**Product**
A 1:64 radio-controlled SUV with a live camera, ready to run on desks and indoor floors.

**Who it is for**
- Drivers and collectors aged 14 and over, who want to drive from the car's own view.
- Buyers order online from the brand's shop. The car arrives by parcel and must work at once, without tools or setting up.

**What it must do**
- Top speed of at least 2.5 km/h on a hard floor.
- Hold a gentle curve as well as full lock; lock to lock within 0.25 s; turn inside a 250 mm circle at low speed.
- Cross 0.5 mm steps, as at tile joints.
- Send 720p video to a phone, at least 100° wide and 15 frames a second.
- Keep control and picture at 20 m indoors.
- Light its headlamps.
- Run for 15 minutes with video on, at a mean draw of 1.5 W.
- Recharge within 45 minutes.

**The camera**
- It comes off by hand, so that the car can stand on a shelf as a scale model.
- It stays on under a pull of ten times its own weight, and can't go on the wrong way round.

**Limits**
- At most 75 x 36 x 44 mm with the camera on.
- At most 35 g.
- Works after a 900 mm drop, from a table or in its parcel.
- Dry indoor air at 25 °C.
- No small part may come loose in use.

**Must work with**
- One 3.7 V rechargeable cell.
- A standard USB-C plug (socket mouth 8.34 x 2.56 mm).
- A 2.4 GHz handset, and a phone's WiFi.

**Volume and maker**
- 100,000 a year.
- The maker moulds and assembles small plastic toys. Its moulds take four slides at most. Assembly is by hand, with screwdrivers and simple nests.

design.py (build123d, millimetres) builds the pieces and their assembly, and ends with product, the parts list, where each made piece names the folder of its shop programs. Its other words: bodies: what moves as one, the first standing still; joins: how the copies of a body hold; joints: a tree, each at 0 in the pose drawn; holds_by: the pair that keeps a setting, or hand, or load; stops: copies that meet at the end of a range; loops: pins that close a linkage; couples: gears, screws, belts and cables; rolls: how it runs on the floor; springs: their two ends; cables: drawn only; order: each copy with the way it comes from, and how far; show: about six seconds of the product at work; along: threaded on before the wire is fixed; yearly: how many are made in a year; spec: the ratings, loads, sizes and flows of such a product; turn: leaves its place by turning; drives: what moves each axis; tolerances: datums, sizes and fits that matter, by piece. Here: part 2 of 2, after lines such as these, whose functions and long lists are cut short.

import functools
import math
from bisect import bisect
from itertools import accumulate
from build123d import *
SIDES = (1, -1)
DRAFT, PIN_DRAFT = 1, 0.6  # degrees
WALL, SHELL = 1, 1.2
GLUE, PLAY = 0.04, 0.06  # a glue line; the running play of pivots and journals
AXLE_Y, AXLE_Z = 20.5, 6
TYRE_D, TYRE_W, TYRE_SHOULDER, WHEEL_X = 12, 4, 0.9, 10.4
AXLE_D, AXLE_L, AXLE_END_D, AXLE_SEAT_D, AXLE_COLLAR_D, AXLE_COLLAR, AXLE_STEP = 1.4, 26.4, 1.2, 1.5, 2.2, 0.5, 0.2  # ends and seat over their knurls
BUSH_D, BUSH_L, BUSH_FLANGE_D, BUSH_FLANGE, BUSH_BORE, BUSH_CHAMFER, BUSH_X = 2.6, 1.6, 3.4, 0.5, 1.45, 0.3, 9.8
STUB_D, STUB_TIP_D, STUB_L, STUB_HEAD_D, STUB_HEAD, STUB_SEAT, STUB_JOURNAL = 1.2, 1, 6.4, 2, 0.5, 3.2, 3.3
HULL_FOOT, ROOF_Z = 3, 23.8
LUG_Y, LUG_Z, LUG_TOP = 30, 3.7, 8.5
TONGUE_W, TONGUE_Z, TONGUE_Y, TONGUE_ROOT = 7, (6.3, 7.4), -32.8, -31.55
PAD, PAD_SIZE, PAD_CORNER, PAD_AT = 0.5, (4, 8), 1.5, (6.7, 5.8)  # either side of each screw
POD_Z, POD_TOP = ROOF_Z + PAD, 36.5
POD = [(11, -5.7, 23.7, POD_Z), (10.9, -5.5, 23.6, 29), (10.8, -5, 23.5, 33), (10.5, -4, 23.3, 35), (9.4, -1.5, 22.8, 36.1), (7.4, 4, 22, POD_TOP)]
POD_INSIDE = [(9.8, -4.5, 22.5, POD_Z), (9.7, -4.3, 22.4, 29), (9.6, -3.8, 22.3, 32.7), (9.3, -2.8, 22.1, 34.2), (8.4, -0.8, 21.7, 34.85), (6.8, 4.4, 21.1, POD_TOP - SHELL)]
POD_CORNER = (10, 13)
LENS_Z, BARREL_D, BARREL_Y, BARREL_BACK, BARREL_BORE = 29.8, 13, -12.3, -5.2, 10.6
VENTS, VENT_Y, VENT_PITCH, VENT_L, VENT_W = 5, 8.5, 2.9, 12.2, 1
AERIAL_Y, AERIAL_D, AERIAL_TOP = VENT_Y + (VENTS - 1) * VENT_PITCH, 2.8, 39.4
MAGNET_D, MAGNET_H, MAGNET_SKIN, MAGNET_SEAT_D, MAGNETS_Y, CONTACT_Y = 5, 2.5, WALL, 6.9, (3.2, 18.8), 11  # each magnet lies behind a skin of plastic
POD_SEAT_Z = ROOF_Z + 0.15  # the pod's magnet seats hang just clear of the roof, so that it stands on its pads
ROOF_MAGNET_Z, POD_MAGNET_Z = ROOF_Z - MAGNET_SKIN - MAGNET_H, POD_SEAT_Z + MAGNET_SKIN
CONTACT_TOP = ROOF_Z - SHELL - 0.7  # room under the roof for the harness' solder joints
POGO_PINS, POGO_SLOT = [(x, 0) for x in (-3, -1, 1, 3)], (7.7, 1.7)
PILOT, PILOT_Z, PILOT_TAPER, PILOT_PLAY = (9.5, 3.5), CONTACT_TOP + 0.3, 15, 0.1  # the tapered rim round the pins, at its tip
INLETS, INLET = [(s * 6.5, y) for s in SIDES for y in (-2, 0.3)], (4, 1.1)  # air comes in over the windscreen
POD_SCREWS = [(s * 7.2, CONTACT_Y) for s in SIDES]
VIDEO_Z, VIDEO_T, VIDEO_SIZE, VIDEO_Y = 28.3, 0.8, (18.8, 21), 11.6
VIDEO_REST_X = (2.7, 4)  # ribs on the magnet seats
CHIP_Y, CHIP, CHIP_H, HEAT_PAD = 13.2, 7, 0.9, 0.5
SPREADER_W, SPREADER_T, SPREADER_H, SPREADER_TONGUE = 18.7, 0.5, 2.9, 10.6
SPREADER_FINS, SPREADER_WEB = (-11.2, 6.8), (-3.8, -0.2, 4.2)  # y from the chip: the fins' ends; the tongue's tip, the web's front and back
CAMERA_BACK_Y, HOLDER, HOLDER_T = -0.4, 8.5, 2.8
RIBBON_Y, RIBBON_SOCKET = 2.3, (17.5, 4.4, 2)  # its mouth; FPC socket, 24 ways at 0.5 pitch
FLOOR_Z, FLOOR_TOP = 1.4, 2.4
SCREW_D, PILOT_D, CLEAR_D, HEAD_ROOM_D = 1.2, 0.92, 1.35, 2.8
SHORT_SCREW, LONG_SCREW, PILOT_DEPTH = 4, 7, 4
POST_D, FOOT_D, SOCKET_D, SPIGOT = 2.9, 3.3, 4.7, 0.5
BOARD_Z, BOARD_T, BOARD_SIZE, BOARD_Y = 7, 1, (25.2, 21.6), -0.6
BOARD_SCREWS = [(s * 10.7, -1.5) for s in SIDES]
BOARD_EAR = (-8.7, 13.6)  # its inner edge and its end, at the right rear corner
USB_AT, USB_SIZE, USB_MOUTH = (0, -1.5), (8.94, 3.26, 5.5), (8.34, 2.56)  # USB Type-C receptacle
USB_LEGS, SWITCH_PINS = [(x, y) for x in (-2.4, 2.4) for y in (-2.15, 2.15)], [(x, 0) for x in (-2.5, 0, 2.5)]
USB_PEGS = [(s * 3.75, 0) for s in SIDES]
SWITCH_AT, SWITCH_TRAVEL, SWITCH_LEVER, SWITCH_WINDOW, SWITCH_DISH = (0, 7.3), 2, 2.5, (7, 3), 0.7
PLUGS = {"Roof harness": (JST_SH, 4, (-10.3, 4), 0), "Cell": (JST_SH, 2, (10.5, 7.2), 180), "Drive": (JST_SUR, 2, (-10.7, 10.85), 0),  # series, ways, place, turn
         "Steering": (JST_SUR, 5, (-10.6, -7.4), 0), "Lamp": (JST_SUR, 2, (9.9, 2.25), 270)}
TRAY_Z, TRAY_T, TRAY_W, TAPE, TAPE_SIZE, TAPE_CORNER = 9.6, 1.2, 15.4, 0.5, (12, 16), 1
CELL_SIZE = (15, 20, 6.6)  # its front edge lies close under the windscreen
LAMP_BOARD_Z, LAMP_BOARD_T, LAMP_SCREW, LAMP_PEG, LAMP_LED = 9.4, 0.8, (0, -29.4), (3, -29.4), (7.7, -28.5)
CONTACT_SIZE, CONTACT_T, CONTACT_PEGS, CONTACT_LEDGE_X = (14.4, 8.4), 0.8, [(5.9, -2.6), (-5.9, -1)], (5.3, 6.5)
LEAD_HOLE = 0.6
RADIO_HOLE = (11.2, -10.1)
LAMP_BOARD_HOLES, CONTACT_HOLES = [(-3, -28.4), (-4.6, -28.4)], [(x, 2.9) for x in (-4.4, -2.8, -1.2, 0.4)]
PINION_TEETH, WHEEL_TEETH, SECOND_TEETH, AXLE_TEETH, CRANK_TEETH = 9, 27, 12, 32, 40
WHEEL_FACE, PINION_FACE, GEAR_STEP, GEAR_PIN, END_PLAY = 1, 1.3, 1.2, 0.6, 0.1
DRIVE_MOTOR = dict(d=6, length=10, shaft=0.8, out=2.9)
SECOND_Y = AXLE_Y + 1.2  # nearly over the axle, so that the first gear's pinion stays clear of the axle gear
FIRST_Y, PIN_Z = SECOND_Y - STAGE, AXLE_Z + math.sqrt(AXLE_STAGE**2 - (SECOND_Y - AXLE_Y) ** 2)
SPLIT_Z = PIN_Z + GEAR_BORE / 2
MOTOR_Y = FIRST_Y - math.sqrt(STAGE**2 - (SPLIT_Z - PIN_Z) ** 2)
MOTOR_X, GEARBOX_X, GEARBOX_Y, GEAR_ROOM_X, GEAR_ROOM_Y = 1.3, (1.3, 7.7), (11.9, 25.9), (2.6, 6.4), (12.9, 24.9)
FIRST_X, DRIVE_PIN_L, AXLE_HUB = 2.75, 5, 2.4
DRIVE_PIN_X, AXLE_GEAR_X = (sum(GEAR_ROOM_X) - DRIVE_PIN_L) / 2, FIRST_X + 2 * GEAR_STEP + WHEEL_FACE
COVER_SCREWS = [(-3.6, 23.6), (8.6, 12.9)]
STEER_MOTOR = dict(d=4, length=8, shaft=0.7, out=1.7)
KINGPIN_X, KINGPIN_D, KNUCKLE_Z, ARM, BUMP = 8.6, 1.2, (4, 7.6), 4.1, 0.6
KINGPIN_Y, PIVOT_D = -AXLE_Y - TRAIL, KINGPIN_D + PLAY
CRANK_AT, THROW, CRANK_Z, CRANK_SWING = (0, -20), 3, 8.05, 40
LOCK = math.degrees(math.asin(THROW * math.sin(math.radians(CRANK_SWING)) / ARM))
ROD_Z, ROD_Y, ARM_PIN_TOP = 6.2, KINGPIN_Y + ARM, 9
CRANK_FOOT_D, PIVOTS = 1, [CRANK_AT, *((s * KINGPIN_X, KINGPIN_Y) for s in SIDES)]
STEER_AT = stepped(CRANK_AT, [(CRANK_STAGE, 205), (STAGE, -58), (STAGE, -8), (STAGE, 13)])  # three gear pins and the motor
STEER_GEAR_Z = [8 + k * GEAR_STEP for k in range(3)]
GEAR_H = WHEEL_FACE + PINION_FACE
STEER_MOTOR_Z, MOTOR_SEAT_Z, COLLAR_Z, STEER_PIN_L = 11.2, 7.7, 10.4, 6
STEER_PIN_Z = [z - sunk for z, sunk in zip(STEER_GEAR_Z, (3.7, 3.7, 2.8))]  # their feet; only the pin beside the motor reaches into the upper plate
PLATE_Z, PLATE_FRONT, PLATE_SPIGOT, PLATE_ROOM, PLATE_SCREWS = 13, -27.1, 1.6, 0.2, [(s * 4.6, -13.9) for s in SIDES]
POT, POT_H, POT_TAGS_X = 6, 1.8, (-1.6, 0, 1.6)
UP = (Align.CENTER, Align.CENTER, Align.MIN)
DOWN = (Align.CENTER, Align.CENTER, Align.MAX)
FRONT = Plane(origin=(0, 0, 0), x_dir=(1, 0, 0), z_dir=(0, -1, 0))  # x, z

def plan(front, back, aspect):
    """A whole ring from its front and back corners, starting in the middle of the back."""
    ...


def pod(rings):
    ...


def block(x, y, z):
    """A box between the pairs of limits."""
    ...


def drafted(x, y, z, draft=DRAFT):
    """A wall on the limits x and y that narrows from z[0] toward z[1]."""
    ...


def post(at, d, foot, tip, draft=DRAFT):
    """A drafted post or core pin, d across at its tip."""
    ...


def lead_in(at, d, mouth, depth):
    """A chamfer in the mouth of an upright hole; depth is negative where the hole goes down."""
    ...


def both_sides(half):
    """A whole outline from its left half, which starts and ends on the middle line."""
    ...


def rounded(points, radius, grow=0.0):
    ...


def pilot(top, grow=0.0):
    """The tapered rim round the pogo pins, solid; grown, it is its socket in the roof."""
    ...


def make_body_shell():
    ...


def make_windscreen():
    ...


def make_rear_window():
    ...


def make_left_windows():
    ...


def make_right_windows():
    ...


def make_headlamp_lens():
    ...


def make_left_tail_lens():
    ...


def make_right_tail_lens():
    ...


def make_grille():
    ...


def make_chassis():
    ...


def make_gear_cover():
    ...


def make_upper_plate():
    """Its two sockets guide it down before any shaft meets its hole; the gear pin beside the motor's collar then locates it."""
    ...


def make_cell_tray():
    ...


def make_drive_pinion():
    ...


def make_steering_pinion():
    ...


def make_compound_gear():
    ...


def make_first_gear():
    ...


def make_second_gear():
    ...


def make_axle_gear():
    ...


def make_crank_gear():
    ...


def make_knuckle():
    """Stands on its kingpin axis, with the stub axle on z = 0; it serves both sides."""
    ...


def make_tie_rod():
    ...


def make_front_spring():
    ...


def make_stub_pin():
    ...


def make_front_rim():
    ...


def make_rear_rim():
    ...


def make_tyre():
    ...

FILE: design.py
def axle_profile():
    """Radius and place along the axle. Its knurled ends are thinner than the bores that pass over them; the rims stop on their cones, the gear on the collar."""
    r, collar = AXLE_D / 2, AXLE_GEAR_X - AXLE_HUB
    end = [(r, WHEEL_X), (AXLE_END_D / 2, WHEEL_X + AXLE_STEP), (AXLE_END_D / 2, AXLE_L / 2 - 0.2), (AXLE_END_D / 2 - 0.2, AXLE_L / 2), (0, AXLE_L / 2)]
    seat = [(r, collar - AXLE_COLLAR), (AXLE_COLLAR_D / 2, collar - AXLE_COLLAR), (AXLE_COLLAR_D / 2, collar), (AXLE_SEAT_D / 2, collar), (AXLE_SEAT_D / 2, AXLE_GEAR_X - AXLE_STEP), (r, AXLE_GEAR_X)]
    return [*((x, -z) for x, z in end[::-1]), *seat, *end]


def make_rear_axle():
    with BuildPart() as axle:
        with BuildSketch(Plane.XZ):
            Polygon(*axle_profile(), align=None)
        revolve(axis=Axis.Z)
    return axle.part


def make_axle_bush():
    with BuildPart() as bush:
        Cylinder(BUSH_FLANGE_D / 2, BUSH_FLANGE, align=UP)
        Cylinder(BUSH_D / 2, BUSH_L, align=UP)
        chamfer(bush.edges().sort_by(Axis.Z)[-1], BUSH_CHAMFER)
        Hole(BUSH_BORE / 2)
    return bush.part


# Pod

@functools.cache
def pod_skin():
    """The outside of the pod's cover, solid, with its barrel and vents."""
    with BuildPart() as barrel:
        with BuildSketch(Plane.XY.offset(LENS_Z)) as section:
            Polygon((0, BARREL_Y), (BARREL_D / 2 - 0.1, BARREL_Y), (BARREL_D / 2, -4.9), (BARREL_D / 2 - 0.1, -3), (BARREL_D / 2 - 1.4, 0.5), (0, 0.5), align=None)
            fillet(section.vertices().group_by(Axis.Y)[0].sort_by(Axis.X)[-1], 0.4)
        revolve(axis=Axis((0, 0, LENS_Z), (0, 1, 0)))
        add(block((-8, 8), (BARREL_BACK, 2), (20, POD_Z + 1)), mode=Mode.SUBTRACT)  # clears the roof
    with BuildPart() as skin:
        add(pod(POD))
        add(barrel.part)
        with BuildSketch(Plane.XY.offset(POD_TOP - 2)):
            with Locations(*[(0, VENT_Y + k * VENT_PITCH) for k in range(VENTS)]):
                SlotOverall(VENT_L, VENT_W)
            with Locations((0, AERIAL_Y)):
                Circle(AERIAL_D / 2 + 0.2)
        extrude(amount=3, mode=Mode.SUBTRACT)
        add(lens_way(), mode=Mode.SUBTRACT)
    return skin.part


def lens_way():
    seat = CAMERA_BACK_Y - HOLDER_T
    with BuildPart() as way:
        with BuildSketch(Plane.XY.offset(LENS_Z)):
            Polygon((0, BARREL_Y - 1), (BARREL_BORE / 2 + 0.45, BARREL_Y - 1), (BARREL_BORE / 2 + 0.45, BARREL_Y), (BARREL_BORE / 2 + 0.15, BARREL_Y + 0.8), (BARREL_BORE / 2 + 0.05, seat), (0, seat), align=None)
        revolve(axis=Axis((0, 0, LENS_Z), (0, 1, 0)))
    return way.part


@functools.cache
def pod_room():
    """The inside of the cover, less its screw bosses, the camera's seat and the land over its holder."""
    seat, land = CAMERA_BACK_Y - HOLDER_T, LENS_Z + HOLDER / 2 + 0.05
    with BuildPart() as room:
        add(pod(POD_INSIDE))
        for at in POD_SCREWS:
            add(post(at, POST_D, POD_TOP, VIDEO_Z + VIDEO_T), mode=Mode.SUBTRACT)
        add(drafted((-7.2, 7.2), (-5.4, seat), (land, POD_Z + WALL), PIN_DRAFT), mode=Mode.SUBTRACT)  # flat seat for the camera's holder
        add(drafted((-5.6, 5.6), (-5.4, seat + 1.6), (POD_TOP, land)), mode=Mode.SUBTRACT)  # the holder's top edge lies under this land, and can't roll
        add(Pos(0, 3, 0) * drafted((-HOLDER / 2 - 0.3, HOLDER / 2 + 0.3), (seat - 3.05, seat), (LENS_Z, land), PIN_DRAFT))
        add(Solid.make_cylinder(BARREL_BORE / 2 + 0.07, 4.2, Plane((0, seat, LENS_Z), z_dir=(0, 1, 0))))  # the barrel's way under the ceiling
        for at in POD_SCREWS:
            add(post(at, PILOT_D, VIDEO_Z, VIDEO_Z + VIDEO_T + PILOT_DEPTH, PIN_DRAFT))
        add(drafted((-2.8, 2.8), (BARREL_BACK, -3), (POD_Z, POD_Z + 1.6)))  # opens the wall under the lens bore, and lets air in
    return room.part


def make_pod_cover():
    with BuildPart() as cover:
        add(pod_skin())
        add(pod_room(), mode=Mode.SUBTRACT)
    return cover.part


def pogo_way(grow=0.0):
    with BuildPart() as way:
        with BuildSketch(Plane.XY.offset(PILOT_Z)):
            with Locations((0, CONTACT_Y)):
                SlotOverall(*(size + 2 * grow for size in POGO_SLOT))
        extrude(amount=POD_Z + WALL - PILOT_Z, taper=-DRAFT)
    return way.part


def make_pod_base():
    with BuildPart() as base:
        with BuildSketch(Plane.XY.offset(POD_Z)):
            w, front, back = (v + way * 0.12 for v, way in zip(POD_INSIDE[0], (-1, 1, -1)))
            with BuildLine():
                Spline(*[(w * u, (front + back + v * (back - front)) / 2) for u, v in plan(POD_CORNER, POD_CORNER, 1.3)], periodic=True)
            make_face()
        extrude(amount=WALL, dir=(0, 0, 1))
        for at in POD_SCREWS:
            add(post(at, SOCKET_D, POD_Z + WALL, POD_Z + 2.2))
            add(post(at, FOOT_D, POD_Z + WALL, VIDEO_Z))
        for y in MAGNETS_Y:  # the front seat also backs the camera
            add(post((0, y), MAGNET_SEAT_D, POD_Z, POD_MAGNET_Z + MAGNET_H))
            add(post((0, y), MAGNET_SEAT_D - 0.2, POD_Z, POD_SEAT_Z, 15))
            for s in SIDES:
                add(drafted([s * x for x in VIDEO_REST_X], (y - 0.65, y + 0.65), (POD_Z + WALL, VIDEO_Z)))
        add(pilot(POD_Z))
        for at in POD_SCREWS:
            add(post(at, HEAD_ROOM_D, POD_Z, POD_Z + 1.2), mode=Mode.SUBTRACT)
            add(post(at, CLEAR_D, POD_Z, VIDEO_Z, 0), mode=Mode.SUBTRACT)
        for y in MAGNETS_Y:
            add(post((0, y), MAGNET_D + 2 * GLUE, VIDEO_Z, POD_MAGNET_Z, 0), mode=Mode.SUBTRACT)
            add(lead_in((0, y), MAGNET_D + 2 * GLUE, POD_MAGNET_Z + MAGNET_H, -0.2), mode=Mode.SUBTRACT)
        add(pogo_way(), mode=Mode.SUBTRACT)
        with BuildSketch(Plane.XY.offset(POD_Z)):
            with Locations(*INLETS):
                SlotOverall(*INLET)
        extrude(amount=WALL, mode=Mode.SUBTRACT)
    return base.part


def make_heat_spreader():
    """A channel on the chip, whose long fins lie along the cover's side walls."""
    tip, front, back = SPREADER_WEB
    with BuildPart() as spreader:
        with BuildSketch(FRONT.offset(-SPREADER_FINS[0])):
            with Locations((0, SPREADER_H)):
                RectangleRounded(SPREADER_W, 2 * SPREADER_H, 2 * SPREADER_T)
                RectangleRounded(SPREADER_W - 2 * SPREADER_T, 2 * (SPREADER_H - SPREADER_T), SPREADER_T, mode=Mode.SUBTRACT)
                Rectangle(SPREADER_W, SPREADER_H, align=(Align.CENTER, Align.MIN), mode=Mode.SUBTRACT)
        extrude(amount=SPREADER_FINS[0] - SPREADER_FINS[1])
        with BuildSketch():  # the web is cut away for the ribbon, the screw bosses and the antenna
            Rectangle(SPREADER_W + 2, 30)
            Polygon(*both_sides([(0, tip), (SPREADER_TONGUE / 2, tip), (SPREADER_TONGUE / 2, front), (SPREADER_W, front), (SPREADER_W, back), (0, back)]), align=None, mode=Mode.SUBTRACT)
        extrude(amount=2 * SPREADER_T, mode=Mode.SUBTRACT)
    return spreader.part


def sheet(size, thick, corner):
    with BuildPart() as piece:
        with BuildSketch():
            RectangleRounded(*size, corner)
        extrude(amount=thick)
    return piece.part


def make_grip_pad():
    return sheet(PAD_SIZE, PAD, PAD_CORNER)


def make_cell_tape():
    return sheet(TAPE_SIZE, TAPE, TAPE_CORNER)


def make_thermal_pad():
    return sheet((CHIP, CHIP), HEAT_PAD, 0.5)


# Circuit boards, bare

LAMP_BOARD = both_sides([(0, -30.7), (4.6, -30.7), (7, -30.2), (9.5, -29.85), (9.5, -27.3), (0, -27.3)])
MAIN_BOARD = [*((x * BOARD_SIZE[0] / 2, BOARD_Y + y * BOARD_SIZE[1] / 2) for x, y in ((-1, -1), (1, -1), (1, 1))), (BOARD_EAR[0], BOARD_Y + BOARD_SIZE[1] / 2), BOARD_EAR, (-BOARD_SIZE[0] / 2, BOARD_EAR[1])]
CONTACT_BOARD = [(x * CONTACT_SIZE[0] / 2, y * CONTACT_SIZE[1] / 2) for x, y in ((-1, -1), (1, -1), (1, 1), (-1, 1))]
VIDEO_BOARD = [(x * VIDEO_SIZE[0] / 2, VIDEO_Y + y * VIDEO_SIZE[1] / 2) for x, y in ((-1, -1), (1, -1), (1, 1), (-1, 1))]
BOARD_CORNER, VIDEO_CORNER, BOARD_HOLE, PEG_HOLE = 0.8, 2, 1.4, 1.1


def bare_board(outline, corner, thick, holes):
    with BuildPart() as board:
        extrude(rounded(outline, corner), thick, dir=(0, 0, 1))
        for d, places in holes:
            with Locations(*places):
                Hole(d / 2)
    return board.part


def make_main_board():
    shifted = lambda at, places: [(at[0] + x, at[1] + y) for x, y in places]
    return bare_board(MAIN_BOARD, BOARD_CORNER, BOARD_T, [(BOARD_HOLE, BOARD_SCREWS), (0.7, shifted(USB_AT, USB_LEGS)), (0.66, shifted(USB_AT, USB_PEGS)), (0.9, shifted(SWITCH_AT, SWITCH_PINS)), (LEAD_HOLE, [RADIO_HOLE])])


def make_lamp_board():
    return bare_board(LAMP_BOARD, BOARD_CORNER, LAMP_BOARD_T, [(BOARD_HOLE, [LAMP_SCREW]), (PEG_HOLE, [LAMP_PEG]), (LEAD_HOLE, LAMP_BOARD_HOLES)])


def make_contact_board():
    return bare_board(CONTACT_BOARD, BOARD_CORNER, CONTACT_T, [(PEG_HOLE, CONTACT_PEGS), (LEAD_HOLE, CONTACT_HOLES)])


def make_video_board():
    return bare_board(VIDEO_BOARD, VIDEO_CORNER, VIDEO_T, [(BOARD_HOLE, POD_SCREWS), (LEAD_HOLE, [(0, AERIAL_Y)])])


# Bought parts

def motor_can(d, length, shaft, out):
    """The front face lies on z = 0 and the shaft points to +z."""
    with BuildPart() as can:
        Cylinder(d / 2, length, align=DOWN)
        fillet(can.edges().group_by(Axis.Z)[-1], d / 15)
        Cylinder(0.18 * d, 0.3, align=UP)
        with Locations((0, 0, -length)):
            Cylinder(d / 2 - 0.4, 0.4, mode=Mode.SUBTRACT)
        with Locations((0, 0, -length + 1)):
            Cylinder(shaft / 2 + 0.03, length, align=UP, mode=Mode.SUBTRACT)
    return can.part


def motor_shaft(d, length, shaft, out):
    with BuildPart() as rotor:
        with Locations((0, 0, out)):
            Cylinder(shaft / 2, out + length - 1.05, align=DOWN)
        chamfer(rotor.edges().group_by(Axis.Z)[-1], 0.1)
    return rotor.part


def make_drive_motor_can():
    return motor_can(**DRIVE_MOTOR)


def make_drive_motor_shaft():
    return motor_shaft(**DRIVE_MOTOR)


def make_steering_motor_can():
    return motor_can(**STEER_MOTOR)


def make_steering_motor_shaft():
    return motor_shaft(**STEER_MOTOR)


def make_potentiometer_body():
    with BuildPart() as body:
        Box(POT, POT, POT_H - 0.1, align=UP)
        chamfer(body.edges().filter_by(Axis.Z), 0.4)
        with Locations(*[(x, POT / 2 + 0.4, 0.2) for x in POT_TAGS_X]):  # solder tags
            Box(0.6, 1, 0.15, align=UP)
        Hole(1.55)
    return body.part


def make_potentiometer_rotor():
    with BuildPart() as rotor:
        with BuildSketch():
            Circle(1.5)
            Circle(0.72, mode=Mode.SUBTRACT)
            with Locations((0, -0.77)):
                Rectangle(1.2, 0.5)
        extrude(amount=POT_H)
    return rotor.part


def make_usb_socket():
    """Upright USB Type-C receptacle; it stands on z = 0."""
    wide, thick, high = USB_SIZE
    with BuildPart() as socket:
        with BuildSketch():
            SlotOverall(wide, thick)
        extrude(amount=high)
        with BuildSketch(Plane.XY.offset(0.6)):
            SlotOverall(*USB_MOUTH)
        extrude(amount=high, mode=Mode.SUBTRACT)
        Box(6.69, 0.7, high - 1, align=UP)  # tongue
        for x, y in USB_LEGS:
            add(block((x - 0.25, x + 0.25), (y * 0.7, y * 1.05), (0, 0.3)))
            add(block((x - 0.25, x + 0.25), (y * 0.95, y * 1.05), (-BOARD_T, 0)))
    return socket.part


def make_switch_body():
    with BuildPart() as body:
        Box(8.1, 3.3, 3.5, align=UP)
        with Locations((0, 0, 0.8)):
            Box(8.5, 3.7, 2.7, align=UP)  # steel frame
        with Locations((0, 0, 3.5)):
            Box(2 + SWITCH_TRAVEL, 1.7, 2, mode=Mode.SUBTRACT)
        with Locations(*SWITCH_PINS):
            Box(0.6, 0.4, BOARD_T + 0.6, align=DOWN)
    return body.part


def make_switch_lever():
    with BuildPart() as lever:
        with Locations((-SWITCH_TRAVEL / 2, 0, 2.55)):
            Box(2, 1.5, 0.95 + SWITCH_LEVER, align=UP)
    return lever.part


def make_cell():
    wide, long, thick = CELL_SIZE
    with BuildPart() as cell:
        Box(wide, long - 2.5, thick, align=(Align.CENTER, Align.MIN, Align.MIN))
        fillet(cell.edges().filter_by(Axis.Y), 1.2)
        fillet(cell.faces().sort_by(Axis.Y)[0].edges(), 0.5)
        add(block((-6.5, 6.5), (long - 2.5, long), (1, thick - 0.6)))  # protection board under tape
    return cell.part


def socket(name):
    """A keyed JST socket, top entry; its ways lie along y."""
    jst, ways, *_ = PLUGS[name]
    deep, long = jst["deep"], (ways - 1) * jst["pitch"] + 3
    with BuildPart() as header:
        Box(deep, long, jst["high"], align=UP)
        with Locations((0, 0, jst["mated"] - jst["plug"])):
            Box(deep - 0.8, long - 1, jst["high"], align=UP, mode=Mode.SUBTRACT)
        add(block((deep / 2 - 0.7, deep / 2 - 0.35), (-0.4, 0.4), (0, jst["high"])))  # key
    return header.part


def plug(name):
    jst, ways, *_ = PLUGS[name]
    deep, long, head = jst["deep"], (ways - 1) * jst["pitch"] + 3, jst["mated"] - jst["high"] - 0.05
    with BuildPart() as housing:
        Box(deep - 0.77, long - 1.04, jst["plug"], align=UP)
        with Locations((0, 0, jst["plug"])):
            Box(deep - 0.1, long - 1, head, align=DOWN)
            Box(deep - 0.1, long + jst["ears"], 0.4 * head, align=DOWN)  # ears to pull it by
        add(block((deep / 2 - 0.75, deep / 2 - 0.35), (-0.45, 0.45), (0, jst["plug"] - head)), mode=Mode.SUBTRACT)
    return housing.part


def make_roof_socket():
    return socket("Roof harness")


def make_roof_plug():
    return plug("Roof harness")


def make_cell_socket():
    return socket("Cell")


def make_cell_plug():
    return plug("Cell")


def make_steering_socket():
    return socket("Steering")


def make_steering_plug():
    return plug("Steering")


def make_two_way_socket():
    return socket("Drive")


def make_two_way_plug():
    return plug("Drive")


def make_ribbon_socket():
    """FPC socket with a sliding lock; its mouth is on y = 0."""
    wide, deep, high = RIBBON_SOCKET
    with BuildPart() as header:
        Box(wide - 1, deep, high, align=(Align.CENTER, Align.MIN, Align.MIN))
        Box(wide, 1, high, align=(Align.CENTER, Align.MIN, Align.MIN))  # the lock's ears
        add(block((-6.3, 6.3), (0, 3), (0.8, 1.2)), mode=Mode.SUBTRACT)
    return header.part


def make_camera():
    """Sensor board, holder and lens barrel; the board's back lies on z = 0."""
    with BuildPart() as camera:
        Box(HOLDER, HOLDER, HOLDER_T, align=UP)
        Cylinder(4, 8, align=UP)
        with Locations((0, 0, 7.6)):
            Cylinder(BARREL_BORE / 2, 3.5, align=UP)
        chamfer(camera.edges().sort_by(Axis.Z)[-1], 0.3)
        with Locations((0, 0, 10.4)):
            Cone(4, 4.5, 0.7, align=UP, mode=Mode.SUBTRACT)
    return camera.part


def make_camera_lens():
    with BuildPart() as glass:
        with BuildSketch(Plane.XZ):
            with BuildLine():
                Polyline((0, 11.2), (0, 10.4), (3.9, 10.4), (3.9, 10.6))
                RadiusArc((3.9, 10.6), (0, 11.2), -13)
            make_face()
        revolve(axis=Axis.Z)
    return glass.part


def make_video_chip():
    with BuildPart() as chip:
        Box(CHIP, CHIP, CHIP_H, align=UP)
    return chip.part


def make_pogo_connector():
    """Four sprung pins in a strip, as pressed in by the roof's pads to half their stroke."""
    reach = VIDEO_Z - CONTACT_TOP
    with BuildPart() as pogo:
        Box(8, 2, 2, align=DOWN)
        with Locations(*POGO_PINS):
            Cylinder(0.7, reach - 0.8, align=DOWN)
            Cylinder(0.45, reach, align=DOWN)
        fillet(pogo.edges().group_by(Axis.Z)[0], 0.3)
    return pogo.part


def make_aerial():
    with BuildPart() as aerial:
        Cylinder(AERIAL_D / 2, AERIAL_TOP - VIDEO_Z - VIDEO_T, align=UP)
        fillet(aerial.edges().sort_by(Axis.Z)[-1], 1.2)
        Cylinder(0.25, VIDEO_T + 0.3, align=DOWN)
    return aerial.part


def make_magnet():
    with BuildPart() as magnet:
        Cylinder(MAGNET_D / 2, MAGNET_H, align=UP)
        chamfer(magnet.edges().filter_by(GeomType.CIRCLE), 0.2)
    return magnet.part


def dowel(length):
    with BuildPart() as pin:
        Cylinder(GEAR_PIN / 2, length, align=UP)
        chamfer(pin.edges().filter_by(GeomType.CIRCLE), 0.06)
    return pin.part


def make_drive_pin():
    return dowel(DRIVE_PIN_L)


def make_steering_pin():
    return dowel(STEER_PIN_L)


def tapping_screw(length):
    with BuildPart() as screw:
        with BuildSketch(Plane.XZ):
            Polygon((0, -length), (0.1, -length), (SCREW_D / 2, 0.96 - length), (SCREW_D / 2, 0), (1.15, 0), (1.15, 0.55), (0.75, 1), (0, 1), align=None)
        revolve(axis=Axis.Z)
        with Locations((0, 0, 1)):
            Box(1.2, 0.25, 1, mode=Mode.SUBTRACT)
            Box(0.25, 1.2, 1, mode=Mode.SUBTRACT)
    return screw.part


def make_short_screw():
    return tapping_screw(SHORT_SCREW)


def make_long_screw():
    return tapping_screw(LONG_SCREW)


def in_mesh(turn, count, at, other_count, other_at):
    """The angle at which a gear meshes with one that stands at turn."""
    line = math.degrees(math.atan2(other_at[1] - at[1], other_at[0] - at[0]))
    return line + 180 - (turn - line) * count / other_count + 180 / other_count


FIRST_TURN = in_mesh(0, PINION_TEETH, (MOTOR_Y, SPLIT_Z), WHEEL_TEETH, (FIRST_Y, PIN_Z))
SECOND_TURN = in_mesh(FIRST_TURN, PINION_TEETH, (FIRST_Y, PIN_Z), WHEEL_TEETH, (SECOND_Y, PIN_Z))
AXLE_TURN = in_mesh(SECOND_TURN, SECOND_TEETH, (SECOND_Y, PIN_Z), AXLE_TEETH, (AXLE_Y, AXLE_Z))
STEER_TURNS = [in_mesh(0, CRANK_TEETH, CRANK_AT, PINION_TEETH, STEER_AT[0])]
for here, there in zip(STEER_AT, STEER_AT[1:]):
    STEER_TURNS.append(in_mesh(STEER_TURNS[-1], WHEEL_TEETH, here, PINION_TEETH, there))
CELL_Z, CELL_Y, CHIP_Z = TRAY_Z + TRAY_T + TAPE, BOARD_Y - CELL_SIZE[1] / 2, VIDEO_Z + VIDEO_T


def across(x, y, z, side=1, turn=0):
    """A place whose z axis points across the car, to that side."""
    return Location(Plane((x, y, z), x_dir=(0, 1, 0), z_dir=(side, 0, 0))) * Rot(0, 0, side * turn)


def hanging(x, y, z, turn=0):
    return Pos(x, y, z) * Rot(0, 0, turn) * Rot(180, 0, 0)


def on_board(name, plugged=False):
    """The place of a socket on the main board, or of the plug in it."""
    jst, _, at, turn = PLUGS[name]
    return Pos(*at, BOARD_Z + BOARD_T + plugged * (jst["mated"] - jst["plug"])) * Rot(0, 0, turn)


if __name__ == "__main__":
    compound_gear, tyre, short_screw, long_screw, magnet = make_compound_gear(), make_tyre(), make_short_screw(), make_long_screw(), make_magnet()
    knuckle, stub_pin, spring, front_rim, rear_rim = make_knuckle(), make_stub_pin(), make_front_spring(), make_front_rim(), make_rear_rim()
    bush, drive_pin, steering_pin, grip_pad = make_axle_bush(), make_drive_pin(), make_steering_pin(), make_grip_pad()
    two_way_socket, two_way_plug = make_two_way_socket(), make_two_way_plug()
    camera_place = Pos(0, CAMERA_BACK_Y, LENS_Z) * Rot(90, 0, 0)
    assembly = Compound(children=[
        Location() * make_chassis(),  # Chassis-1
        across(0, AXLE_Y, AXLE_Z) * make_rear_axle(),  # Rear axle-1
        across(AXLE_GEAR_X, AXLE_Y, AXLE_Z, -1, AXLE_TURN) * make_axle_gear(),  # Axle gear-1
        *[across(s * (BUSH_X + BUSH_FLANGE), AXLE_Y, AXLE_Z, -s) * bush for s in SIDES],  # Axle bush
        across(FIRST_X + GEAR_STEP, SECOND_Y, PIN_Z, 1, SECOND_TURN) * make_second_gear(),  # Second gear-1
        across(FIRST_X, FIRST_Y, PIN_Z, 1, FIRST_TURN) * make_first_gear(),  # First gear-1
        *[across(DRIVE_PIN_X, y, PIN_Z) * drive_pin for y in (FIRST_Y, SECOND_Y)],  # Drive gear pin
        across(MOTOR_X, MOTOR_Y, SPLIT_Z) * make_drive_motor_can(),  # Drive motor can-1
        across(MOTOR_X, MOTOR_Y, SPLIT_Z) * make_drive_motor_shaft(),  # Drive motor shaft-1
        across(FIRST_X, MOTOR_Y, SPLIT_Z) * make_drive_pinion(),  # Drive pinion-1
        Location() * make_gear_cover(),  # Gear cover-1
        *[Pos(*at, SPLIT_Z + SPIGOT + WALL) * short_screw for at in COVER_SCREWS],  # Short screw
        *[across(s * WHEEL_X, AXLE_Y, AXLE_Z, s) * rear_rim for s in SIDES],  # Rear rim
        *[across(s * WHEEL_X, -AXLE_Y, AXLE_Z, s) * front_rim for s in SIDES],  # Front rim
        *[across(s * WHEEL_X, y, AXLE_Z, s) * tyre for y in (AXLE_Y, -AXLE_Y) for s in SIDES],  # Tyre
        *[Pos(s * KINGPIN_X, KINGPIN_Y, AXLE_Z) * knuckle for s in SIDES],  # Knuckle

        *[across(s * (WHEEL_X + STUB_SEAT), -AXLE_Y, AXLE_Z, s) * stub_pin for s in SIDES],  # Stub pin
        *[Pos(s * KINGPIN_X, KINGPIN_Y, KNUCKLE_Z[1]) * spring for s in SIDES],  # Front spring
        Pos(0, ROD_Y, ROD_Z) * make_tie_rod(),  # Tie rod-1
        Pos(*CRANK_AT, FLOOR_TOP) * make_potentiometer_body(),  # Potentiometer body-1
        Pos(*CRANK_AT, FLOOR_TOP) * make_potentiometer_rotor(),  # Potentiometer rotor-1
        Pos(*CRANK_AT, CRANK_Z) * make_crank_gear(),  # Crank gear-1
        *[hanging(*at, z + GEAR_H, turn) * compound_gear for at, z, turn in zip(STEER_AT, STEER_GEAR_Z, STEER_TURNS)],  # Compound gear
        *[Pos(*at, z) * steering_pin for at, z in zip(STEER_AT, STEER_PIN_Z)],  # Steering gear pin
        Pos(*STEER_AT[3], STEER_MOTOR_Z) * make_steering_motor_can(),  # Steering motor can-1
        Pos(*STEER_AT[3], STEER_MOTOR_Z) * make_steering_motor_shaft(),  # Steering motor shaft-1
        hanging(*STEER_AT[3], STEER_MOTOR_Z + STEER_MOTOR["out"], STEER_TURNS[3]) * make_steering_pinion(),  # Steering pinion-1
        Location() * make_upper_plate(),  # Upper plate-1
        *[Pos(*at, PLATE_Z + WALL) * short_screw for at in PLATE_SCREWS],  # Short screw
        Pos(0, 0, LAMP_BOARD_Z) * make_lamp_board(),  # Lamp board-1
        Pos(*LAMP_SCREW, LAMP_BOARD_Z + LAMP_BOARD_T) * short_screw,  # Short screw-5
        Pos(0, 0, BOARD_Z) * make_main_board(),  # Main board-1
        hanging(*USB_AT, BOARD_Z) * make_usb_socket(),  # USB-C socket-1
        hanging(*SWITCH_AT, BOARD_Z) * make_switch_body(),  # Power switch-1
        hanging(*SWITCH_AT, BOARD_Z) * make_switch_lever(),  # Power switch lever-1
        on_board("Roof harness") * make_roof_socket(),  # Roof harness socket-1
        on_board("Roof harness", True) * make_roof_plug(),  # Roof harness plug-1
        on_board("Cell") * make_cell_socket(),  # Cell socket-1
        on_board("Cell", True) * make_cell_plug(),  # Cell plug-1
        on_board("Steering") * make_steering_socket(),  # Steering socket-1
        on_board("Steering", True) * make_steering_plug(),  # Steering plug-1
        *[on_board(name) * two_way_socket for name in ("Drive", "Lamp")],  # Two-way socket
        *[on_board(name, True) * two_way_plug for name in ("Drive", "Lamp")],  # Two-way plug
        Location() * make_cell_tray(),  # Cell tray-1
        *[Pos(*at, TRAY_Z + TRAY_T) * long_screw for at in BOARD_SCREWS],  # Long screw
        Pos(0, BOARD_Y - 1.25, TRAY_Z + TRAY_T) * make_cell_tape(),  # Cell tape-1
        Pos(0, CELL_Y, CELL_Z) * make_cell(),  # Cell-1
        Location() * make_body_shell(),  # Body shell-1
        Location() * make_windscreen(),  # Windscreen-1
        Location() * make_rear_window(),  # Rear window-1
        Location() * make_left_windows(),  # Left windows-1
        Location() * make_right_windows(),  # Right windows-1
        Location() * make_headlamp_lens(),  # Headlamp lens-1
        Location() * make_left_tail_lens(),  # Left tail lens-1
        Location() * make_right_tail_lens(),  # Right tail lens-1
        Location() * make_grille(),  # Grille-1
        *[Pos(0, y, ROOF_MAGNET_Z) * magnet for y in MAGNETS_Y],  # Magnet
        Pos(0, CONTACT_Y, CONTACT_TOP - CONTACT_T) * make_contact_board(),  # Contact board-1
        hanging(0, LUG_Y, LUG_Z - WALL) * short_screw,  # Short screw-6
        Location() * make_pod_cover(),  # Pod cover-1
        camera_place * make_camera(),  # Camera module-1
        camera_place * make_camera_lens(),  # Camera lens-1
        Pos(0, 0, VIDEO_Z) * make_video_board(),  # Video board-1
        Pos(0, CHIP_Y, CHIP_Z) * make_video_chip(),  # Video chip-1
        Pos(0, RIBBON_Y, CHIP_Z) * make_ribbon_socket(),  # Ribbon socket-1
        Pos(0, CHIP_Y, CHIP_Z + CHIP_H) * make_thermal_pad(),  # Thermal pad-1
        Pos(0, CHIP_Y, CHIP_Z + CHIP_H + HEAT_PAD) * make_heat_spreader(),  # Heat spreader-1
        Pos(0, AERIAL_Y, CHIP_Z) * make_aerial(),  # WiFi antenna-1
        Pos(0, CONTACT_Y, VIDEO_Z) * make_pogo_connector(),  # Pogo connector-1
        Location() * make_pod_base(),  # Pod base-1
        *[Pos(0, y, POD_MAGNET_Z) * magnet for y in MAGNETS_Y],  # Magnet
        *[hanging(*at, POD_Z + 1.2) * long_screw for at in POD_SCREWS],  # Long screw
        *[Pos(s * PAD_AT[0], CONTACT_Y + end * PAD_AT[1], ROOF_Z) * grip_pad for s in SIDES for end in SIDES],  # Grip pad
    ])


def lead(d, colour, *points):
    """An insulated wire through those points of the frame."""
    ways = [tuple(round(v, 3) for v in (Vector(points[min(k + 1, len(points) - 1)]) - Vector(points[max(k - 1, 0)])).normalized()) for k in range(len(points))]
    return {"d": d, "finish": f"{colour} plastic", "through": [["frame", list(p), list(way)] for p, way in zip(points, ways)]}


def into(name, k):
    """The last two points of a lead, which comes down into way k of that plug."""
    jst, ways, (x, y), turn = PLUGS[name]
    off, angle = (k - (ways - 1) / 2) * jst["pitch"], math.radians(turn)
    return [(round(x - off * math.sin(angle), 2), round(y + off * math.cos(angle), 2), BOARD_TOP + jst["mated"] + up) for up in (0.9, 0)]


def made(name, material, finish, **more):
    return {name: {"folder": name.lower().replace(" ", "_"), "material": material, "finish": finish, **more}}


def bought(name, sold_as, material, finish, grams):
    return {name: {"bought": sold_as, "material": material, "finish": finish, "grams": grams}}


def put(copies, way=None, travel=None):
    return {"put": copies.split(", "), **({"from": list(way), "travel": travel} if way else {})}


def held(datums, *places):
    """Round features that are held to a close size; their mould pins and bores are corrected after the first shots."""
    return {"datums": datums, "features": [{"at": list(at), "size": [-0.035, 0.035]} for at in places]}


def hinge(name, at, axis, on="frame", **more):
    return {"name": name, "type": "hinge", "on": on, "moves": name, "at": list(at), "axis": list(axis), **more}


X, Y, Z, MINUS_X, MINUS_Y, MINUS_Z = (1, 0, 0), (0, 1, 0), (0, 0, 1), (-1, 0, 0), (0, -1, 0), (0, 0, -1)
HANDS = [("left", 1, 1), ("right", -1, 2)]  # name, side, number of its copies
BOARD_TOP, CONTACT_Z = BOARD_Z + BOARD_T, CONTACT_TOP - CONTACT_T
DRIVE_SOLD = "coreless motor 0610, 6 x 10, knurled shaft 0.8, 3.7 V, 7.4 ohm, 40000 rpm, 0.3 mN m stalled"
STEER_SOLD = "coreless motor 0408, 4 x 8, knurled shaft 0.7, 3.7 V, 30 ohm, 45000 rpm, 0.05 mN m stalled"
POT_SOLD, SWITCH_SOLD = "rotary position potentiometer 6 mm, 5k, hollow D rotor", "slide switch SPDT, 8.5 x 3.7, 2 mm travel, lever 2.5, short pins"
CAMERA_SOLD = "camera module 720p with JPEG encoder, 120 degree M8 lens, 24-way ribbon 22 long"
PLUGGED = [("Roof harness plug-1", "Roof harness socket-1"), ("Cell plug-1", "Cell socket-1"), ("Steering plug-1", "Steering socket-1"), *((f"Two-way plug-{n}", f"Two-way socket-{n}") for n in (1, 2))]

product = {
    "name": "1:64 FPV camera RC car",
    "yearly": 100000,
    "pieces": {
        **made("Body shell", "ABS", "#d9b93a plastic"),
        **made("Windscreen", "PS", "#0b0b12 plastic"),
        **made("Rear window", "PS", "#0b0b12 plastic"),
        **made("Left windows", "PS", "#0b0b12 plastic"),
        **made("Right windows", "PS", "#0b0b12 plastic"),
        **made("Headlamp lens", "PS", "#e8f6ff plastic"),
        **made("Left tail lens", "PS", "#b01818 plastic"),
        **made("Right tail lens", "PS", "#b01818 plastic"),
        **made("Grille", "ABS", "black plastic"),
        **made("Chassis", "ABS", "black plastic"),
        **made("Gear cover", "ABS", "black plastic"),
        **made("Upper plate", "ABS", "black plastic"),
        **made("Cell tray", "ABS", "black plastic"),
        **made("Drive pinion", "PA6", "white plastic"),
        **made("Steering pinion", "PA6", "white plastic"),
        **made("Compound gear", "PA6", "white plastic"),
        **made("First gear", "PA6", "white plastic"),
        **made("Second gear", "PA6", "white plastic"),
        **made("Axle gear", "acetal (POM)", "white plastic"),
        **made("Crank gear", "acetal (POM)", "white plastic"),
        **made("Knuckle", "acetal (POM)", "dark grey plastic"),
        **made("Tie rod", "acetal (POM)", "dark grey plastic"),
        **made("Front spring", "stainless steel 304", "steel"),
        **made("Stub pin", "stainless steel 304", "steel"),
        **made("Rear axle", "stainless steel 304", "steel"),
        **made("Axle bush", "brass C360", "brass"),
        **made("Front rim", "ABS", "#c9ccd2 plastic"),
        **made("Rear rim", "ABS", "#c9ccd2 plastic"),
        **made("Tyre", "silicone", "black rubber"),
        **made("Pod cover", "ABS", "#24272e plastic"),
        **made("Pod base", "ABS", "#24272e plastic"),
        **made("Heat spreader", "aluminium 1050-H14", "aluminium"),
        **made("Grip pad", "rubber EPDM", "black rubber"),
        **made("Cell tape", "foam", "white plastic"),
        **made("Main board", "FR4", "green"),
        **made("Lamp board", "FR4", "green"),
        **made("Contact board", "FR4", "green"),
        **made("Video board", "FR4", "green"),
        **bought("Drive motor can", DRIVE_SOLD, "steel, nickel plated", "nickel", 1.3),
        **bought("Drive motor shaft", DRIVE_SOLD, "stainless steel", "steel", 0.05),
        **bought("Steering motor can", STEER_SOLD, "steel, nickel plated", "nickel", 0.5),
        **bought("Steering motor shaft", STEER_SOLD, "stainless steel", "steel", 0.03),
        **bought("Potentiometer body", POT_SOLD, "PA6", "blue plastic", 0.12),
        **bought("Potentiometer rotor", POT_SOLD, "PA6", "white plastic", 0.02),
        **bought("Power switch", SWITCH_SOLD, "zinc steel", "zinc steel", 0.24),
        **bought("Power switch lever", SWITCH_SOLD, "pom", "black plastic", 0.04),
        **bought("USB-C socket", "USB-C receptacle, upright, 5.5 high, GT-USB-7051A", "stainless steel", "steel", 0.55),
        **bought("Roof harness socket", "JST SH socket BM04B-SRSS-TB, 1 A", "PA6", "white plastic", 0.1),
        **bought("Roof harness plug", "JST SH plug SHR-04V-S-B, 1 A", "PA6", "white plastic", 0.06),
        **bought("Cell socket", "JST SH socket BM02B-SRSS-TB, 1 A", "PA6", "white plastic", 0.07),
        **bought("Cell plug", "JST SH plug SHR-02V-S-B, 1 A", "PA6", "white plastic", 0.04),
        **bought("Steering socket", "JST SUR socket BM05B-SURS-TF, 0.5 A", "PA6", "white plastic", 0.03),
        **bought("Steering plug", "JST SUR plug 05SUR-32S, 0.5 A", "PA6", "white plastic", 0.02),
        **bought("Two-way socket", "JST SUR socket BM02B-SURS-TF, 0.5 A", "PA6", "white plastic", 0.02),
        **bought("Two-way plug", "JST SUR plug 02SUR-32S, 0.5 A", "PA6", "white plastic", 0.01),
        **bought("Ribbon socket", "FPC socket TE 2-1734839-4, 24 ways, 0.5 pitch", "PA6", "white plastic", 0.25),
        **bought("Cell", "lithium polymer pouch cell 661520, 3.7 V, 0.11 Ah, 20C, fast-charge grade for 2C, with protection board", "foil pouch, lithium polymer", "silver foil", 3.6),
        **bought("Camera module", CAMERA_SOLD, "PC", "#101014 plastic", 1.3),
        **bought("Camera lens", CAMERA_SOLD, "glass", "#14142a plastic", 0.1),
        **bought("Video chip", "WiFi video chip ESP32-S3FH4R2, 4 MB flash and 2 MB PSRAM inside, QFN-56, 0.5 W", "epoxy", "black plastic", 0.13),
        **bought("Thermal pad", "thermal pad, self-adhesive acrylic, 7 x 7 x 0.5, 1.5 W/mK", "acrylic", "light grey plastic", 0.04),
        **bought("Pogo connector", "pogo pin connector, 4 ways, 2 mm pitch, 1 mm stroke, 1 A, 0.2 N a pin", "brass", "gold", 0.25),
        **bought("WiFi antenna", "helical stub antenna 2.4 GHz, 2.8 x 10", "copper wire in rubber", "#101814 plastic", 0.15),
        "Magnet": {"bought": f"MAGNET {MAGNET_D}x{MAGNET_H}"},
        "Drive gear pin": {"bought": "ISO2338 0.6x5"},
        "Steering gear pin": {"bought": "ISO2338 0.6x6"},
        "Short screw": {"bought": f"TAPPING {SCREW_D}x{SHORT_SCREW}"},
        "Long screw": {"bought": f"TAPPING {SCREW_D}x{LONG_SCREW}"},
    },
    "bodies": {
        "frame": [],  # with the pod, which lifts off its magnets by hand
        "rear axle": ["Rear axle-1", "Axle gear-1", "Rear rim-1", "Rear rim-2", "Tyre-1", "Tyre-2"],
        "second gear": ["Second gear-1", "Drive gear pin-2"],
        "first gear": ["First gear-1", "Drive gear pin-1"],
        "drive rotor": ["Drive motor shaft-1", "Drive pinion-1"],
        "steering": ["Crank gear-1", "Potentiometer rotor-1"],
        **{f"steering gear {k + 1}": [f"Compound gear-{k + 1}"] for k in range(3)},
        "steering rotor": ["Steering motor shaft-1", "Steering pinion-1"],
        **{f"{hand} knuckle": [f"Knuckle-{n}", f"Stub pin-{n}"] for hand, _, n in HANDS},
        **{f"{hand} wheel": [f"Front rim-{n}", f"Tyre-{n + 2}"] for hand, _, n in HANDS},
        "tie rod": ["Tie rod-1"],
        "switch": ["Power switch lever-1"],
    },
    "joins": [
        ["Axle gear-1", "Rear axle-1", "press"], ["Drive pinion-1", "Drive motor shaft-1", "press"], ["Steering pinion-1", "Steering motor shaft-1", "press"],  # all on knurls
        *[pair for _, _, n in HANDS for pair in ([f"Rear rim-{n}", "Rear axle-1", "press"], [f"Stub pin-{n}", f"Knuckle-{n}", "press"])],  # on knurls, up to a shoulder
        ["Drive gear pin-1", "First gear-1", "press"], ["Drive gear pin-2", "Second gear-1", "press"],  # in a nest that sets the depth
        *[[f"Steering gear pin-{n}", "Chassis-1", "press"] for n in (1, 2, 3)],
        *[pair for _, _, n in HANDS for pair in ([f"Tyre-{n}", f"Rear rim-{n}", "press"], [f"Tyre-{n + 2}", f"Front rim-{n}", "press"])],  # stretched on by hand
        *[[part, "Chassis-1", "glue"] for part in ("Drive motor can-1", "Steering motor can-1", "Potentiometer body-1")],  # a dab of silicone, which peels for a repair
        *[[part, "Main board-1", "solder"] for part in ("USB-C socket-1", "Power switch-1", *(header for _, header in PLUGGED))],
        *[[*pair, "press"] for pair in PLUGGED],  # a friction lock that pulls out by hand
        ["Cell tape-1", "Cell tray-1", "glue"], ["Cell-1", "Cell tape-1", "glue"],  # the tape's own adhesive
        *[[part, "Body shell-1", "glue"] for part in ("Windscreen-1", "Rear window-1", "Left windows-1", "Right windows-1", "Headlamp lens-1", "Left tail lens-1", "Right tail lens-1", "Grille-1", "Magnet-1", "Magnet-2", "Contact board-1")],
        ["Camera lens-1", "Camera module-1", "glue"],  # the two are sold as one module
        ["Camera module-1", "Pod cover-1", "glue"], *[[part, "Video board-1", "solder"] for part in ("Video chip-1", "WiFi antenna-1", "Pogo connector-1", "Ribbon socket-1")],
        ["Thermal pad-1", "Video chip-1", "glue"], ["Heat spreader-1", "Thermal pad-1", "glue"],  # the pad's own adhesive
        *[[f"Magnet-{n}", "Pod base-1", "glue"] for n in (3, 4)],
        *[[f"Grip pad-{n}", "Pod base-1", "glue"] for n in (1, 2, 3, 4)],  # self-adhesive
        ["Magnet-3", "Magnet-1", "magnet"], ["Magnet-4", "Magnet-2", "magnet"],  # 1.3 N a pair through the two skins, against 0.8 N of the pins; opposite poles up, so that the pod fits one way only
    ],
    "joints": [
        hinge("rear axle", (0, AXLE_Y, AXLE_Z), X),
        hinge("second gear", (FIRST_X + GEAR_STEP + 1, SECOND_Y, PIN_Z), X),
        hinge("first gear", (FIRST_X + 1, FIRST_Y, PIN_Z), X),
        hinge("drive rotor", (MOTOR_X, MOTOR_Y, SPLIT_Z), X),
        hinge("steering", (*CRANK_AT, CRANK_Z), Z, range=[-CRANK_SWING, CRANK_SWING]),
        *[hinge(f"steering gear {k + 1}", (*STEER_AT[k], STEER_GEAR_Z[k] + 1), Z) for k in range(3)],
        hinge("steering rotor", (*STEER_AT[3], STEER_MOTOR_Z), Z),
        *[{**hinge(f"{hand} knuckle", (s * KINGPIN_X, KINGPIN_Y, AXLE_Z), Z), "type": "turn-slide", "range": {"slide": [0, BUMP], "turn": [-round(LOCK), round(LOCK)]}} for hand, s, _ in HANDS],
        *[hinge(f"{hand} wheel", (s * (WHEEL_X + TYRE_W / 2), -AXLE_Y, AXLE_Z), X, on=f"{hand} knuckle") for hand, s, _ in HANDS],
        hinge("tie rod", (KINGPIN_X, ROD_Y, ROD_Z + WALL / 2), Z, on="left knuckle"),
        {**hinge("switch", (*SWITCH_AT, BOARD_Z - 3), X), "type": "slide", "range": [0, SWITCH_TRAVEL], "holds_by": ["Power switch lever-1", "Power switch-1"]},  # off as drawn; its own detent holds it
    ],
    "loops": [
        {"between": ["tie rod", "right knuckle"], "at": [-KINGPIN_X, ROD_Y, ROD_Z + WALL / 2], "axis": list(Z)},
        {"between": ["tie rod", "steering"], "type": "slot", "along": list(Y), "at": [0, ROD_Y, ROD_Z + WALL / 2], "axis": list(Z)},
    ],
    "couples": [
        {"follows": "second gear", "drive": "rear axle", "ratio": -AXLE_TEETH / SECOND_TEETH, "between": ["Second gear-1", "Axle gear-1"]},
        {"follows": "first gear", "drive": "second gear", "ratio": -WHEEL_TEETH / PINION_TEETH, "between": ["First gear-1", "Second gear-1"]},
        {"follows": "drive rotor", "drive": "first gear", "ratio": -WHEEL_TEETH / PINION_TEETH, "between": ["Drive pinion-1", "First gear-1"]},
        {"follows": "steering gear 1", "drive": "steering", "ratio": -CRANK_TEETH / PINION_TEETH, "between": ["Compound gear-1", "Crank gear-1"]},
        *[{"follows": f"steering gear {k + 1}", "drive": f"steering gear {k}", "ratio": -WHEEL_TEETH / PINION_TEETH, "between": [f"Compound gear-{k + 1}", f"Compound gear-{k}"]} for k in (1, 2)],
        {"follows": "steering rotor", "drive": "steering gear 3", "ratio": -WHEEL_TEETH / PINION_TEETH, "between": ["Steering pinion-1", "Compound gear-3"]},
    ],
    "stops": [{"joint": f"{hand} knuckle.slide", "at": at, "between": [f"Knuckle-{n}", other]} for hand, _, n in HANDS for at, other in ((0, "Chassis-1"), (BUMP, "Upper plate-1"))],
    "springs": [{"copy": f"Front spring-{n}", "from": ["frame", [s * KINGPIN_X, KINGPIN_Y, PLATE_Z]], "to": [f"{hand} knuckle", [s * KINGPIN_X, KINGPIN_Y, KNUCKLE_Z[1]]]} for hand, s, n in HANDS],
    "rolls": {"along": list(MINUS_Y), "wheels": [["rear axle", "Tyre-1", "Tyre-2"], ["left wheel", "Tyre-3"], ["right wheel", "Tyre-4"]], "driven_by": "rear axle"},
    # 24:1 and 120:1 at three quarters and two thirds efficiency; 8000 degrees a second is 3 km/h
    "drives": [
        {"joint": "rear axle", "by": ["Drive motor can-1", "Drive motor shaft-1"], "rated": 0.001, "peak": 0.005, "speed": 8000},
        {"joint": "steering", "by": ["Steering motor can-1", "Steering motor shaft-1"], "rated": 0.0012, "peak": 0.003, "speed": 400},
    ],
    # Rails: BAT, 3.7 V from the cell by its plug, 0.9 A with both motors stalled; VBUS, 5 V and 0.2 A from the USB-C socket to the charger, which has a thermistor and a timer;
    # SYS, 3.7 V behind the power switch's transistor; 3.0 V and 0.15 A from the main board's regulator; for the pod 3.3 V and 0.5 A from the contact board's buck-boost converter, and 2.8 and 1.5 V from that.
    # Drive motor, 0.47 A stalled: H-bridge U4, red and blue leads, two-way plug. Steering motor, 0.12 A: H-bridge U5, black and white leads, steering plug.
    # Potentiometer: three leads in the steering plug, to the controller's analogue input. Headlamps, 15 mA: transistor Q2, two-way plug to the lamp board.
    # Pod, 0.3 A: SYS, ground and two serial lines by the roof harness to the contact board; 3.3 V, ground and the two lines on by the pogo pins. Camera: its ribbon, in its socket.
    # There is no stop button: the switch cuts SYS, and the firmware puts the bridges to sleep when the radio link is lost
    "cables": [
        *[lead(0.6, colour, (-2 - 1.6 * k, CELL_Y + CELL_SIZE[1], 15), (-1 - 1.4 * k, 11.2 + k, 15.3), (3, 12.4 + k, 15.8), (7.6 + k / 2, 11.4 + k / 2, 16.2), (9.2 + k, 8.8 - k / 2, 16.5), *into("Cell", k)) for k, colour in enumerate(("red", "black"))],
        *[lead(0.4, colour, (MOTOR_X - DRIVE_MOTOR["length"] + 0.2, MOTOR_Y + 0.8 - 1.6 * k, SPLIT_Z + 1), (-10, MOTOR_Y + 0.8 - 1.6 * k, 12), (-10.2 - k, 18.4, 13.6), (-10.2 - k, 15, 15 - k / 2), (-10.7, 10.9 + 0.8 * k, 14 - k), *into("Drive", k)) for k, colour in enumerate(("red", "blue"))],
        *[lead(0.35, colour, *start, (-2.4, -11.75, 2.8 + 0.4 * k), (-5.6, -11.75, 2.8 + 0.4 * k), (-9.2 + 0.45 * k, -11.8, 5.4), (-9.2 + 0.45 * k, -11.8, 10.6), (-9.8 + 0.3 * k, -10.8 + 0.5 * k, 12.4 + 0.3 * k), *into("Steering", k))
          for k, (colour, start) in enumerate([*((colour, [(x, CRANK_AT[1] + POT / 2 + 0.7, 2.8), (x, -13.4, 2.8 + 0.4 * n)]) for n, (colour, x) in enumerate(zip(("red", "yellow", "black"), POT_TAGS_X))),
                                               *((colour, [(4.4 + d, -25, 2.8), (5.1 + d, -22.3, 2.7), (4.7 + d, -18, 2.7), (2.2 + d, -15.6, 3), (2 + d, -12.8, 4 + d)]) for colour, d in (("black", 0), ("white", 0.45)))])],
        *[lead(0.35, colour, (*start, LAMP_BOARD_Z), (start[0], -28.2, 6), (-5.4 - d, -26.8, 3.2), (-6.1 - d, -22.4, 2.7), (-4.8 - d, -18, 2.7), (-2.3 - d, -15.6, 3.6), (-1.4 - d, -12.8, 5 + d), (2.4, -11.75, 5 + d), (5.8, -11.75, 5 + d),
               (7.8 + d, -11.8, 7), (8 + d, -11.6, 10.8), (8.1 + d, -8, 12.6), (8.2 + d, -1.5, 12.8), (9 + 1.6 * d, 1, 12.5), *into("Lamp", k)) for k, (colour, d, start) in enumerate(zip(("red", "black"), (0, 0.45), LAMP_BOARD_HOLES))],
        *[lead(0.45, colour, (x, CONTACT_Y + y, CONTACT_Z), (x, CONTACT_Y + y + 0.6, 19.8), (x / 2 - 2, 18.5 + k / 2, 18.8), (-6.4 - k / 2, 23 + k / 2, 17.4), (-9.2 - k / 2, 18, 16), (-9.4 - k / 3, 9, 16.3 + k / 8), *into("Roof harness", 3 - k))
          for k, (colour, (x, y)) in enumerate(zip(("red", "black", "yellow", "white"), CONTACT_HOLES))],
        lead(0.4, "white", (*RADIO_HOLE, BOARD_TOP), (*RADIO_HOLE, 11), (11.2, -8, 13.6), (11.7, 2, 14.8), (11.8, 9, 15.3), (11, 16, 16)),  # quarter-wave radio antenna
        lead(0.15, "orange", (0, CAMERA_BACK_Y, 33.2), (0, 1.2, 33.5), (0, 7, 33.7), (0, 8.2, 32.9), (0, 7, 32.1), (0, 2, 31.9), (0, 0.5, 31), (0, 1.4, CHIP_Z + 1), (0, RIBBON_Y + 3, CHIP_Z + 1)),  # the camera's flat ribbon, 12.5 wide, drawn by its thickness
    ],
    "order": [
        put("Chassis-1"),
        {"group": "axle", "steps": [put("Rear axle-1"), put("Axle gear-1", X, 11), put("Axle bush-1", X, 6), put("Axle bush-2", MINUS_X, 6)]}, put("@axle", Z, 14),
        {"group": "second shaft", "steps": [put("Second gear-1"), put("Drive gear pin-2", X, 6)]}, put("@second shaft", Z, 8),
        {"group": "first shaft", "steps": [put("First gear-1"), put("Drive gear pin-1", X, 6)]}, put("@first shaft", Z, 8),
        {"group": "drive motor", "steps": [put("Drive motor can-1, Drive motor shaft-1"), put("Drive pinion-1", X, 3)]}, put("@drive motor", Z, 8),
        put("Gear cover-1", Z, 10), put("Short screw-1, Short screw-2", Z, 8),
        *[step for hand, s, n in HANDS for step in ({"group": f"{hand} rear wheel", "steps": [put(f"Rear rim-{n}"), put(f"Tyre-{n}", (-s, 0, 0), 5)]}, put(f"@{hand} rear wheel", (s, 0, 0), 6))],
        put("Lamp board-1", Z, 6), put("Short screw-5", Z, 8),
        put("Potentiometer body-1, Potentiometer rotor-1", Z, 12),
        put("Steering gear pin-1, Steering gear pin-2, Steering gear pin-3", Z, 9),
        {"group": "steering motor", "steps": [put("Steering motor can-1, Steering motor shaft-1"), put("Steering pinion-1", Z, 3)]}, put("@steering motor", Z, 12),
        *[step for hand, s, n in HANDS for step in (
            {"group": f"{hand} front wheel", "steps": [put(f"Front rim-{n}"), put(f"Tyre-{n + 2}", (-s, 0, 0), 5), put(f"Stub pin-{n}", (s, 0, 0), 8), put(f"Knuckle-{n}", (-s, 0, 0), 5)]}, put(f"@{hand} front wheel", Z, 15))],
        put("Tie rod-1", Z, 9), put("Crank gear-1", Z, 14), put("Compound gear-1", Z, 7), put("Compound gear-2", Z, 6), put("Compound gear-3", Z, 5),
        put("Front spring-1, Front spring-2", Z, 8), put("Upper plate-1", Z, 5), put("Short screw-3, Short screw-4", Z, 6),
        {"group": "electronics", "steps": [put("Main board-1"), put("USB-C socket-1", MINUS_Z, 3), put("Power switch-1, Power switch lever-1", MINUS_Z, 3), put(", ".join(header for _, header in PLUGGED), Z, 3)]}, put("@electronics", Z, 14),
        put("Cell tray-1", Z, 8), put("Long screw-1, Long screw-2", Z, 10), put("Steering plug-1, Two-way plug-1, Two-way plug-2", Z, 7),
        put("Cell tape-1", Z, 5), put("Cell-1", Z, 5), put("Cell plug-1", Z, 9), put("Roof harness plug-1", Z, 9),
        {"group": "body", "steps": [
            put("Body shell-1"), put("Windscreen-1", MINUS_Z, 21),
            {"put": ["Rear window-1"], "path": [[0, 0, -5], [0, -7, 0], [0, 0, -16]]}, {"put": ["Left windows-1"], "path": [[-1.6, 0, 0], [0, 0, -20]]}, {"put": ["Right windows-1"], "path": [[1.6, 0, 0], [0, 0, -20]]},
            {"put": ["Grille-1"], "path": [[0, 4, 0], [0, 0, -9]]}, put("Headlamp lens-1", MINUS_Y, 9), put("Left tail lens-1, Right tail lens-1", Y, 6),
            put("Magnet-1, Magnet-2", MINUS_Z, 21), put("Contact board-1", MINUS_Z, 20)]},
        {"put": ["@body"], "turn": {"at": [0, TONGUE_Y, sum(TONGUE_Z) / 2], "axis": list(X), "angle": 2.5}, "path": [[0, -1.25, 0], [0, 0, 20]]},  # the nose hooks on, and the tail swings down
        put("Short screw-6", MINUS_Z, 7),
        {"group": "video", "steps": [put("Video board-1"), put("Video chip-1, Ribbon socket-1", Z, 2), put("Pogo connector-1", MINUS_Z, 2), put("WiFi antenna-1", Z, 3), put("Thermal pad-1", Z, 2), put("Heat spreader-1", Z, 4)]},
        {"group": "pod floor", "steps": [put("Pod base-1"), put("Magnet-3, Magnet-4", Z, 5)]},
        {"group": "pod", "steps": [put("Pod cover-1"), {"put": ["Camera module-1", "Camera lens-1"], "path": [[0, 8.4, 0], [0, 0, -13]]},
                                   put("@video", MINUS_Z, 17), put("@pod floor", MINUS_Z, 7),  # the ribbon reaches 13 out of the cover, and is plugged in before the board goes up
                                   put("Long screw-3, Long screw-4", MINUS_Z, 9), put("Grip pad-1, Grip pad-2, Grip pad-3, Grip pad-4", MINUS_Z, 3)]},
        put("@pod", Z, 5),
    ],
    "tolerances": {  # the steering's pivots
        "Chassis": held([[0, 2, FLOOR_TOP]], *((*at, FLOOR_Z + 0.4) for at in PIVOTS)),
        "Upper plate": held([[0, -17, PLATE_Z]], *((*at, PLATE_Z + 0.6) for at in PIVOTS)),
        "Tie rod": held([[0, 3, 0]], *((s * KINGPIN_X, 0, WALL / 2) for s in SIDES)),
        "Knuckle": held([[0.9, 0, KNUCKLE_Z[0] - AXLE_Z]], (KINGPIN_D / 2, 0, -3), (KINGPIN_D / 2, 0, PLATE_Z + 0.4 - AXLE_Z), (KINGPIN_D / 2, ARM, 1)),
        "Crank gear": held([[2, 0, WHEEL_FACE]], (CRANK_FOOT_D / 2, 0, FLOOR_Z + 0.6 - CRANK_Z), (KINGPIN_D / 2, 0, PLATE_Z + 0.4 - CRANK_Z), (KINGPIN_D / 2, THROW, -1)),
    },
    "show": [
        {"move": {"switch": SWITCH_TRAVEL}, "seconds": 0.3}, {"light": True, "seconds": 0.4}, {"move": {"rear axle": 720}, "seconds": 1.3}, {"move": {"steering": 38, "rear axle": 1080}, "seconds": 1.2},
        {"move": {"steering": -38, "rear axle": 1440}, "seconds": 1.5}, {"move": {"steering": 0, "rear axle": 720}, "seconds": 1.5},
    ],
    "spec": {"size": [32, 68, 39], "grams": 29.6, "volts": 3.7, "watts": 1.5, "run_hours": 0.25, "drop_mm": 900,
             "work": [{"drive": "steering", "by": "motor", "out": "left knuckle.turn", "travel": 2 * round(LOCK), "newtons": 0.3, "rated": 1.2}]},  # N mm at the kingpin and at the crank
}
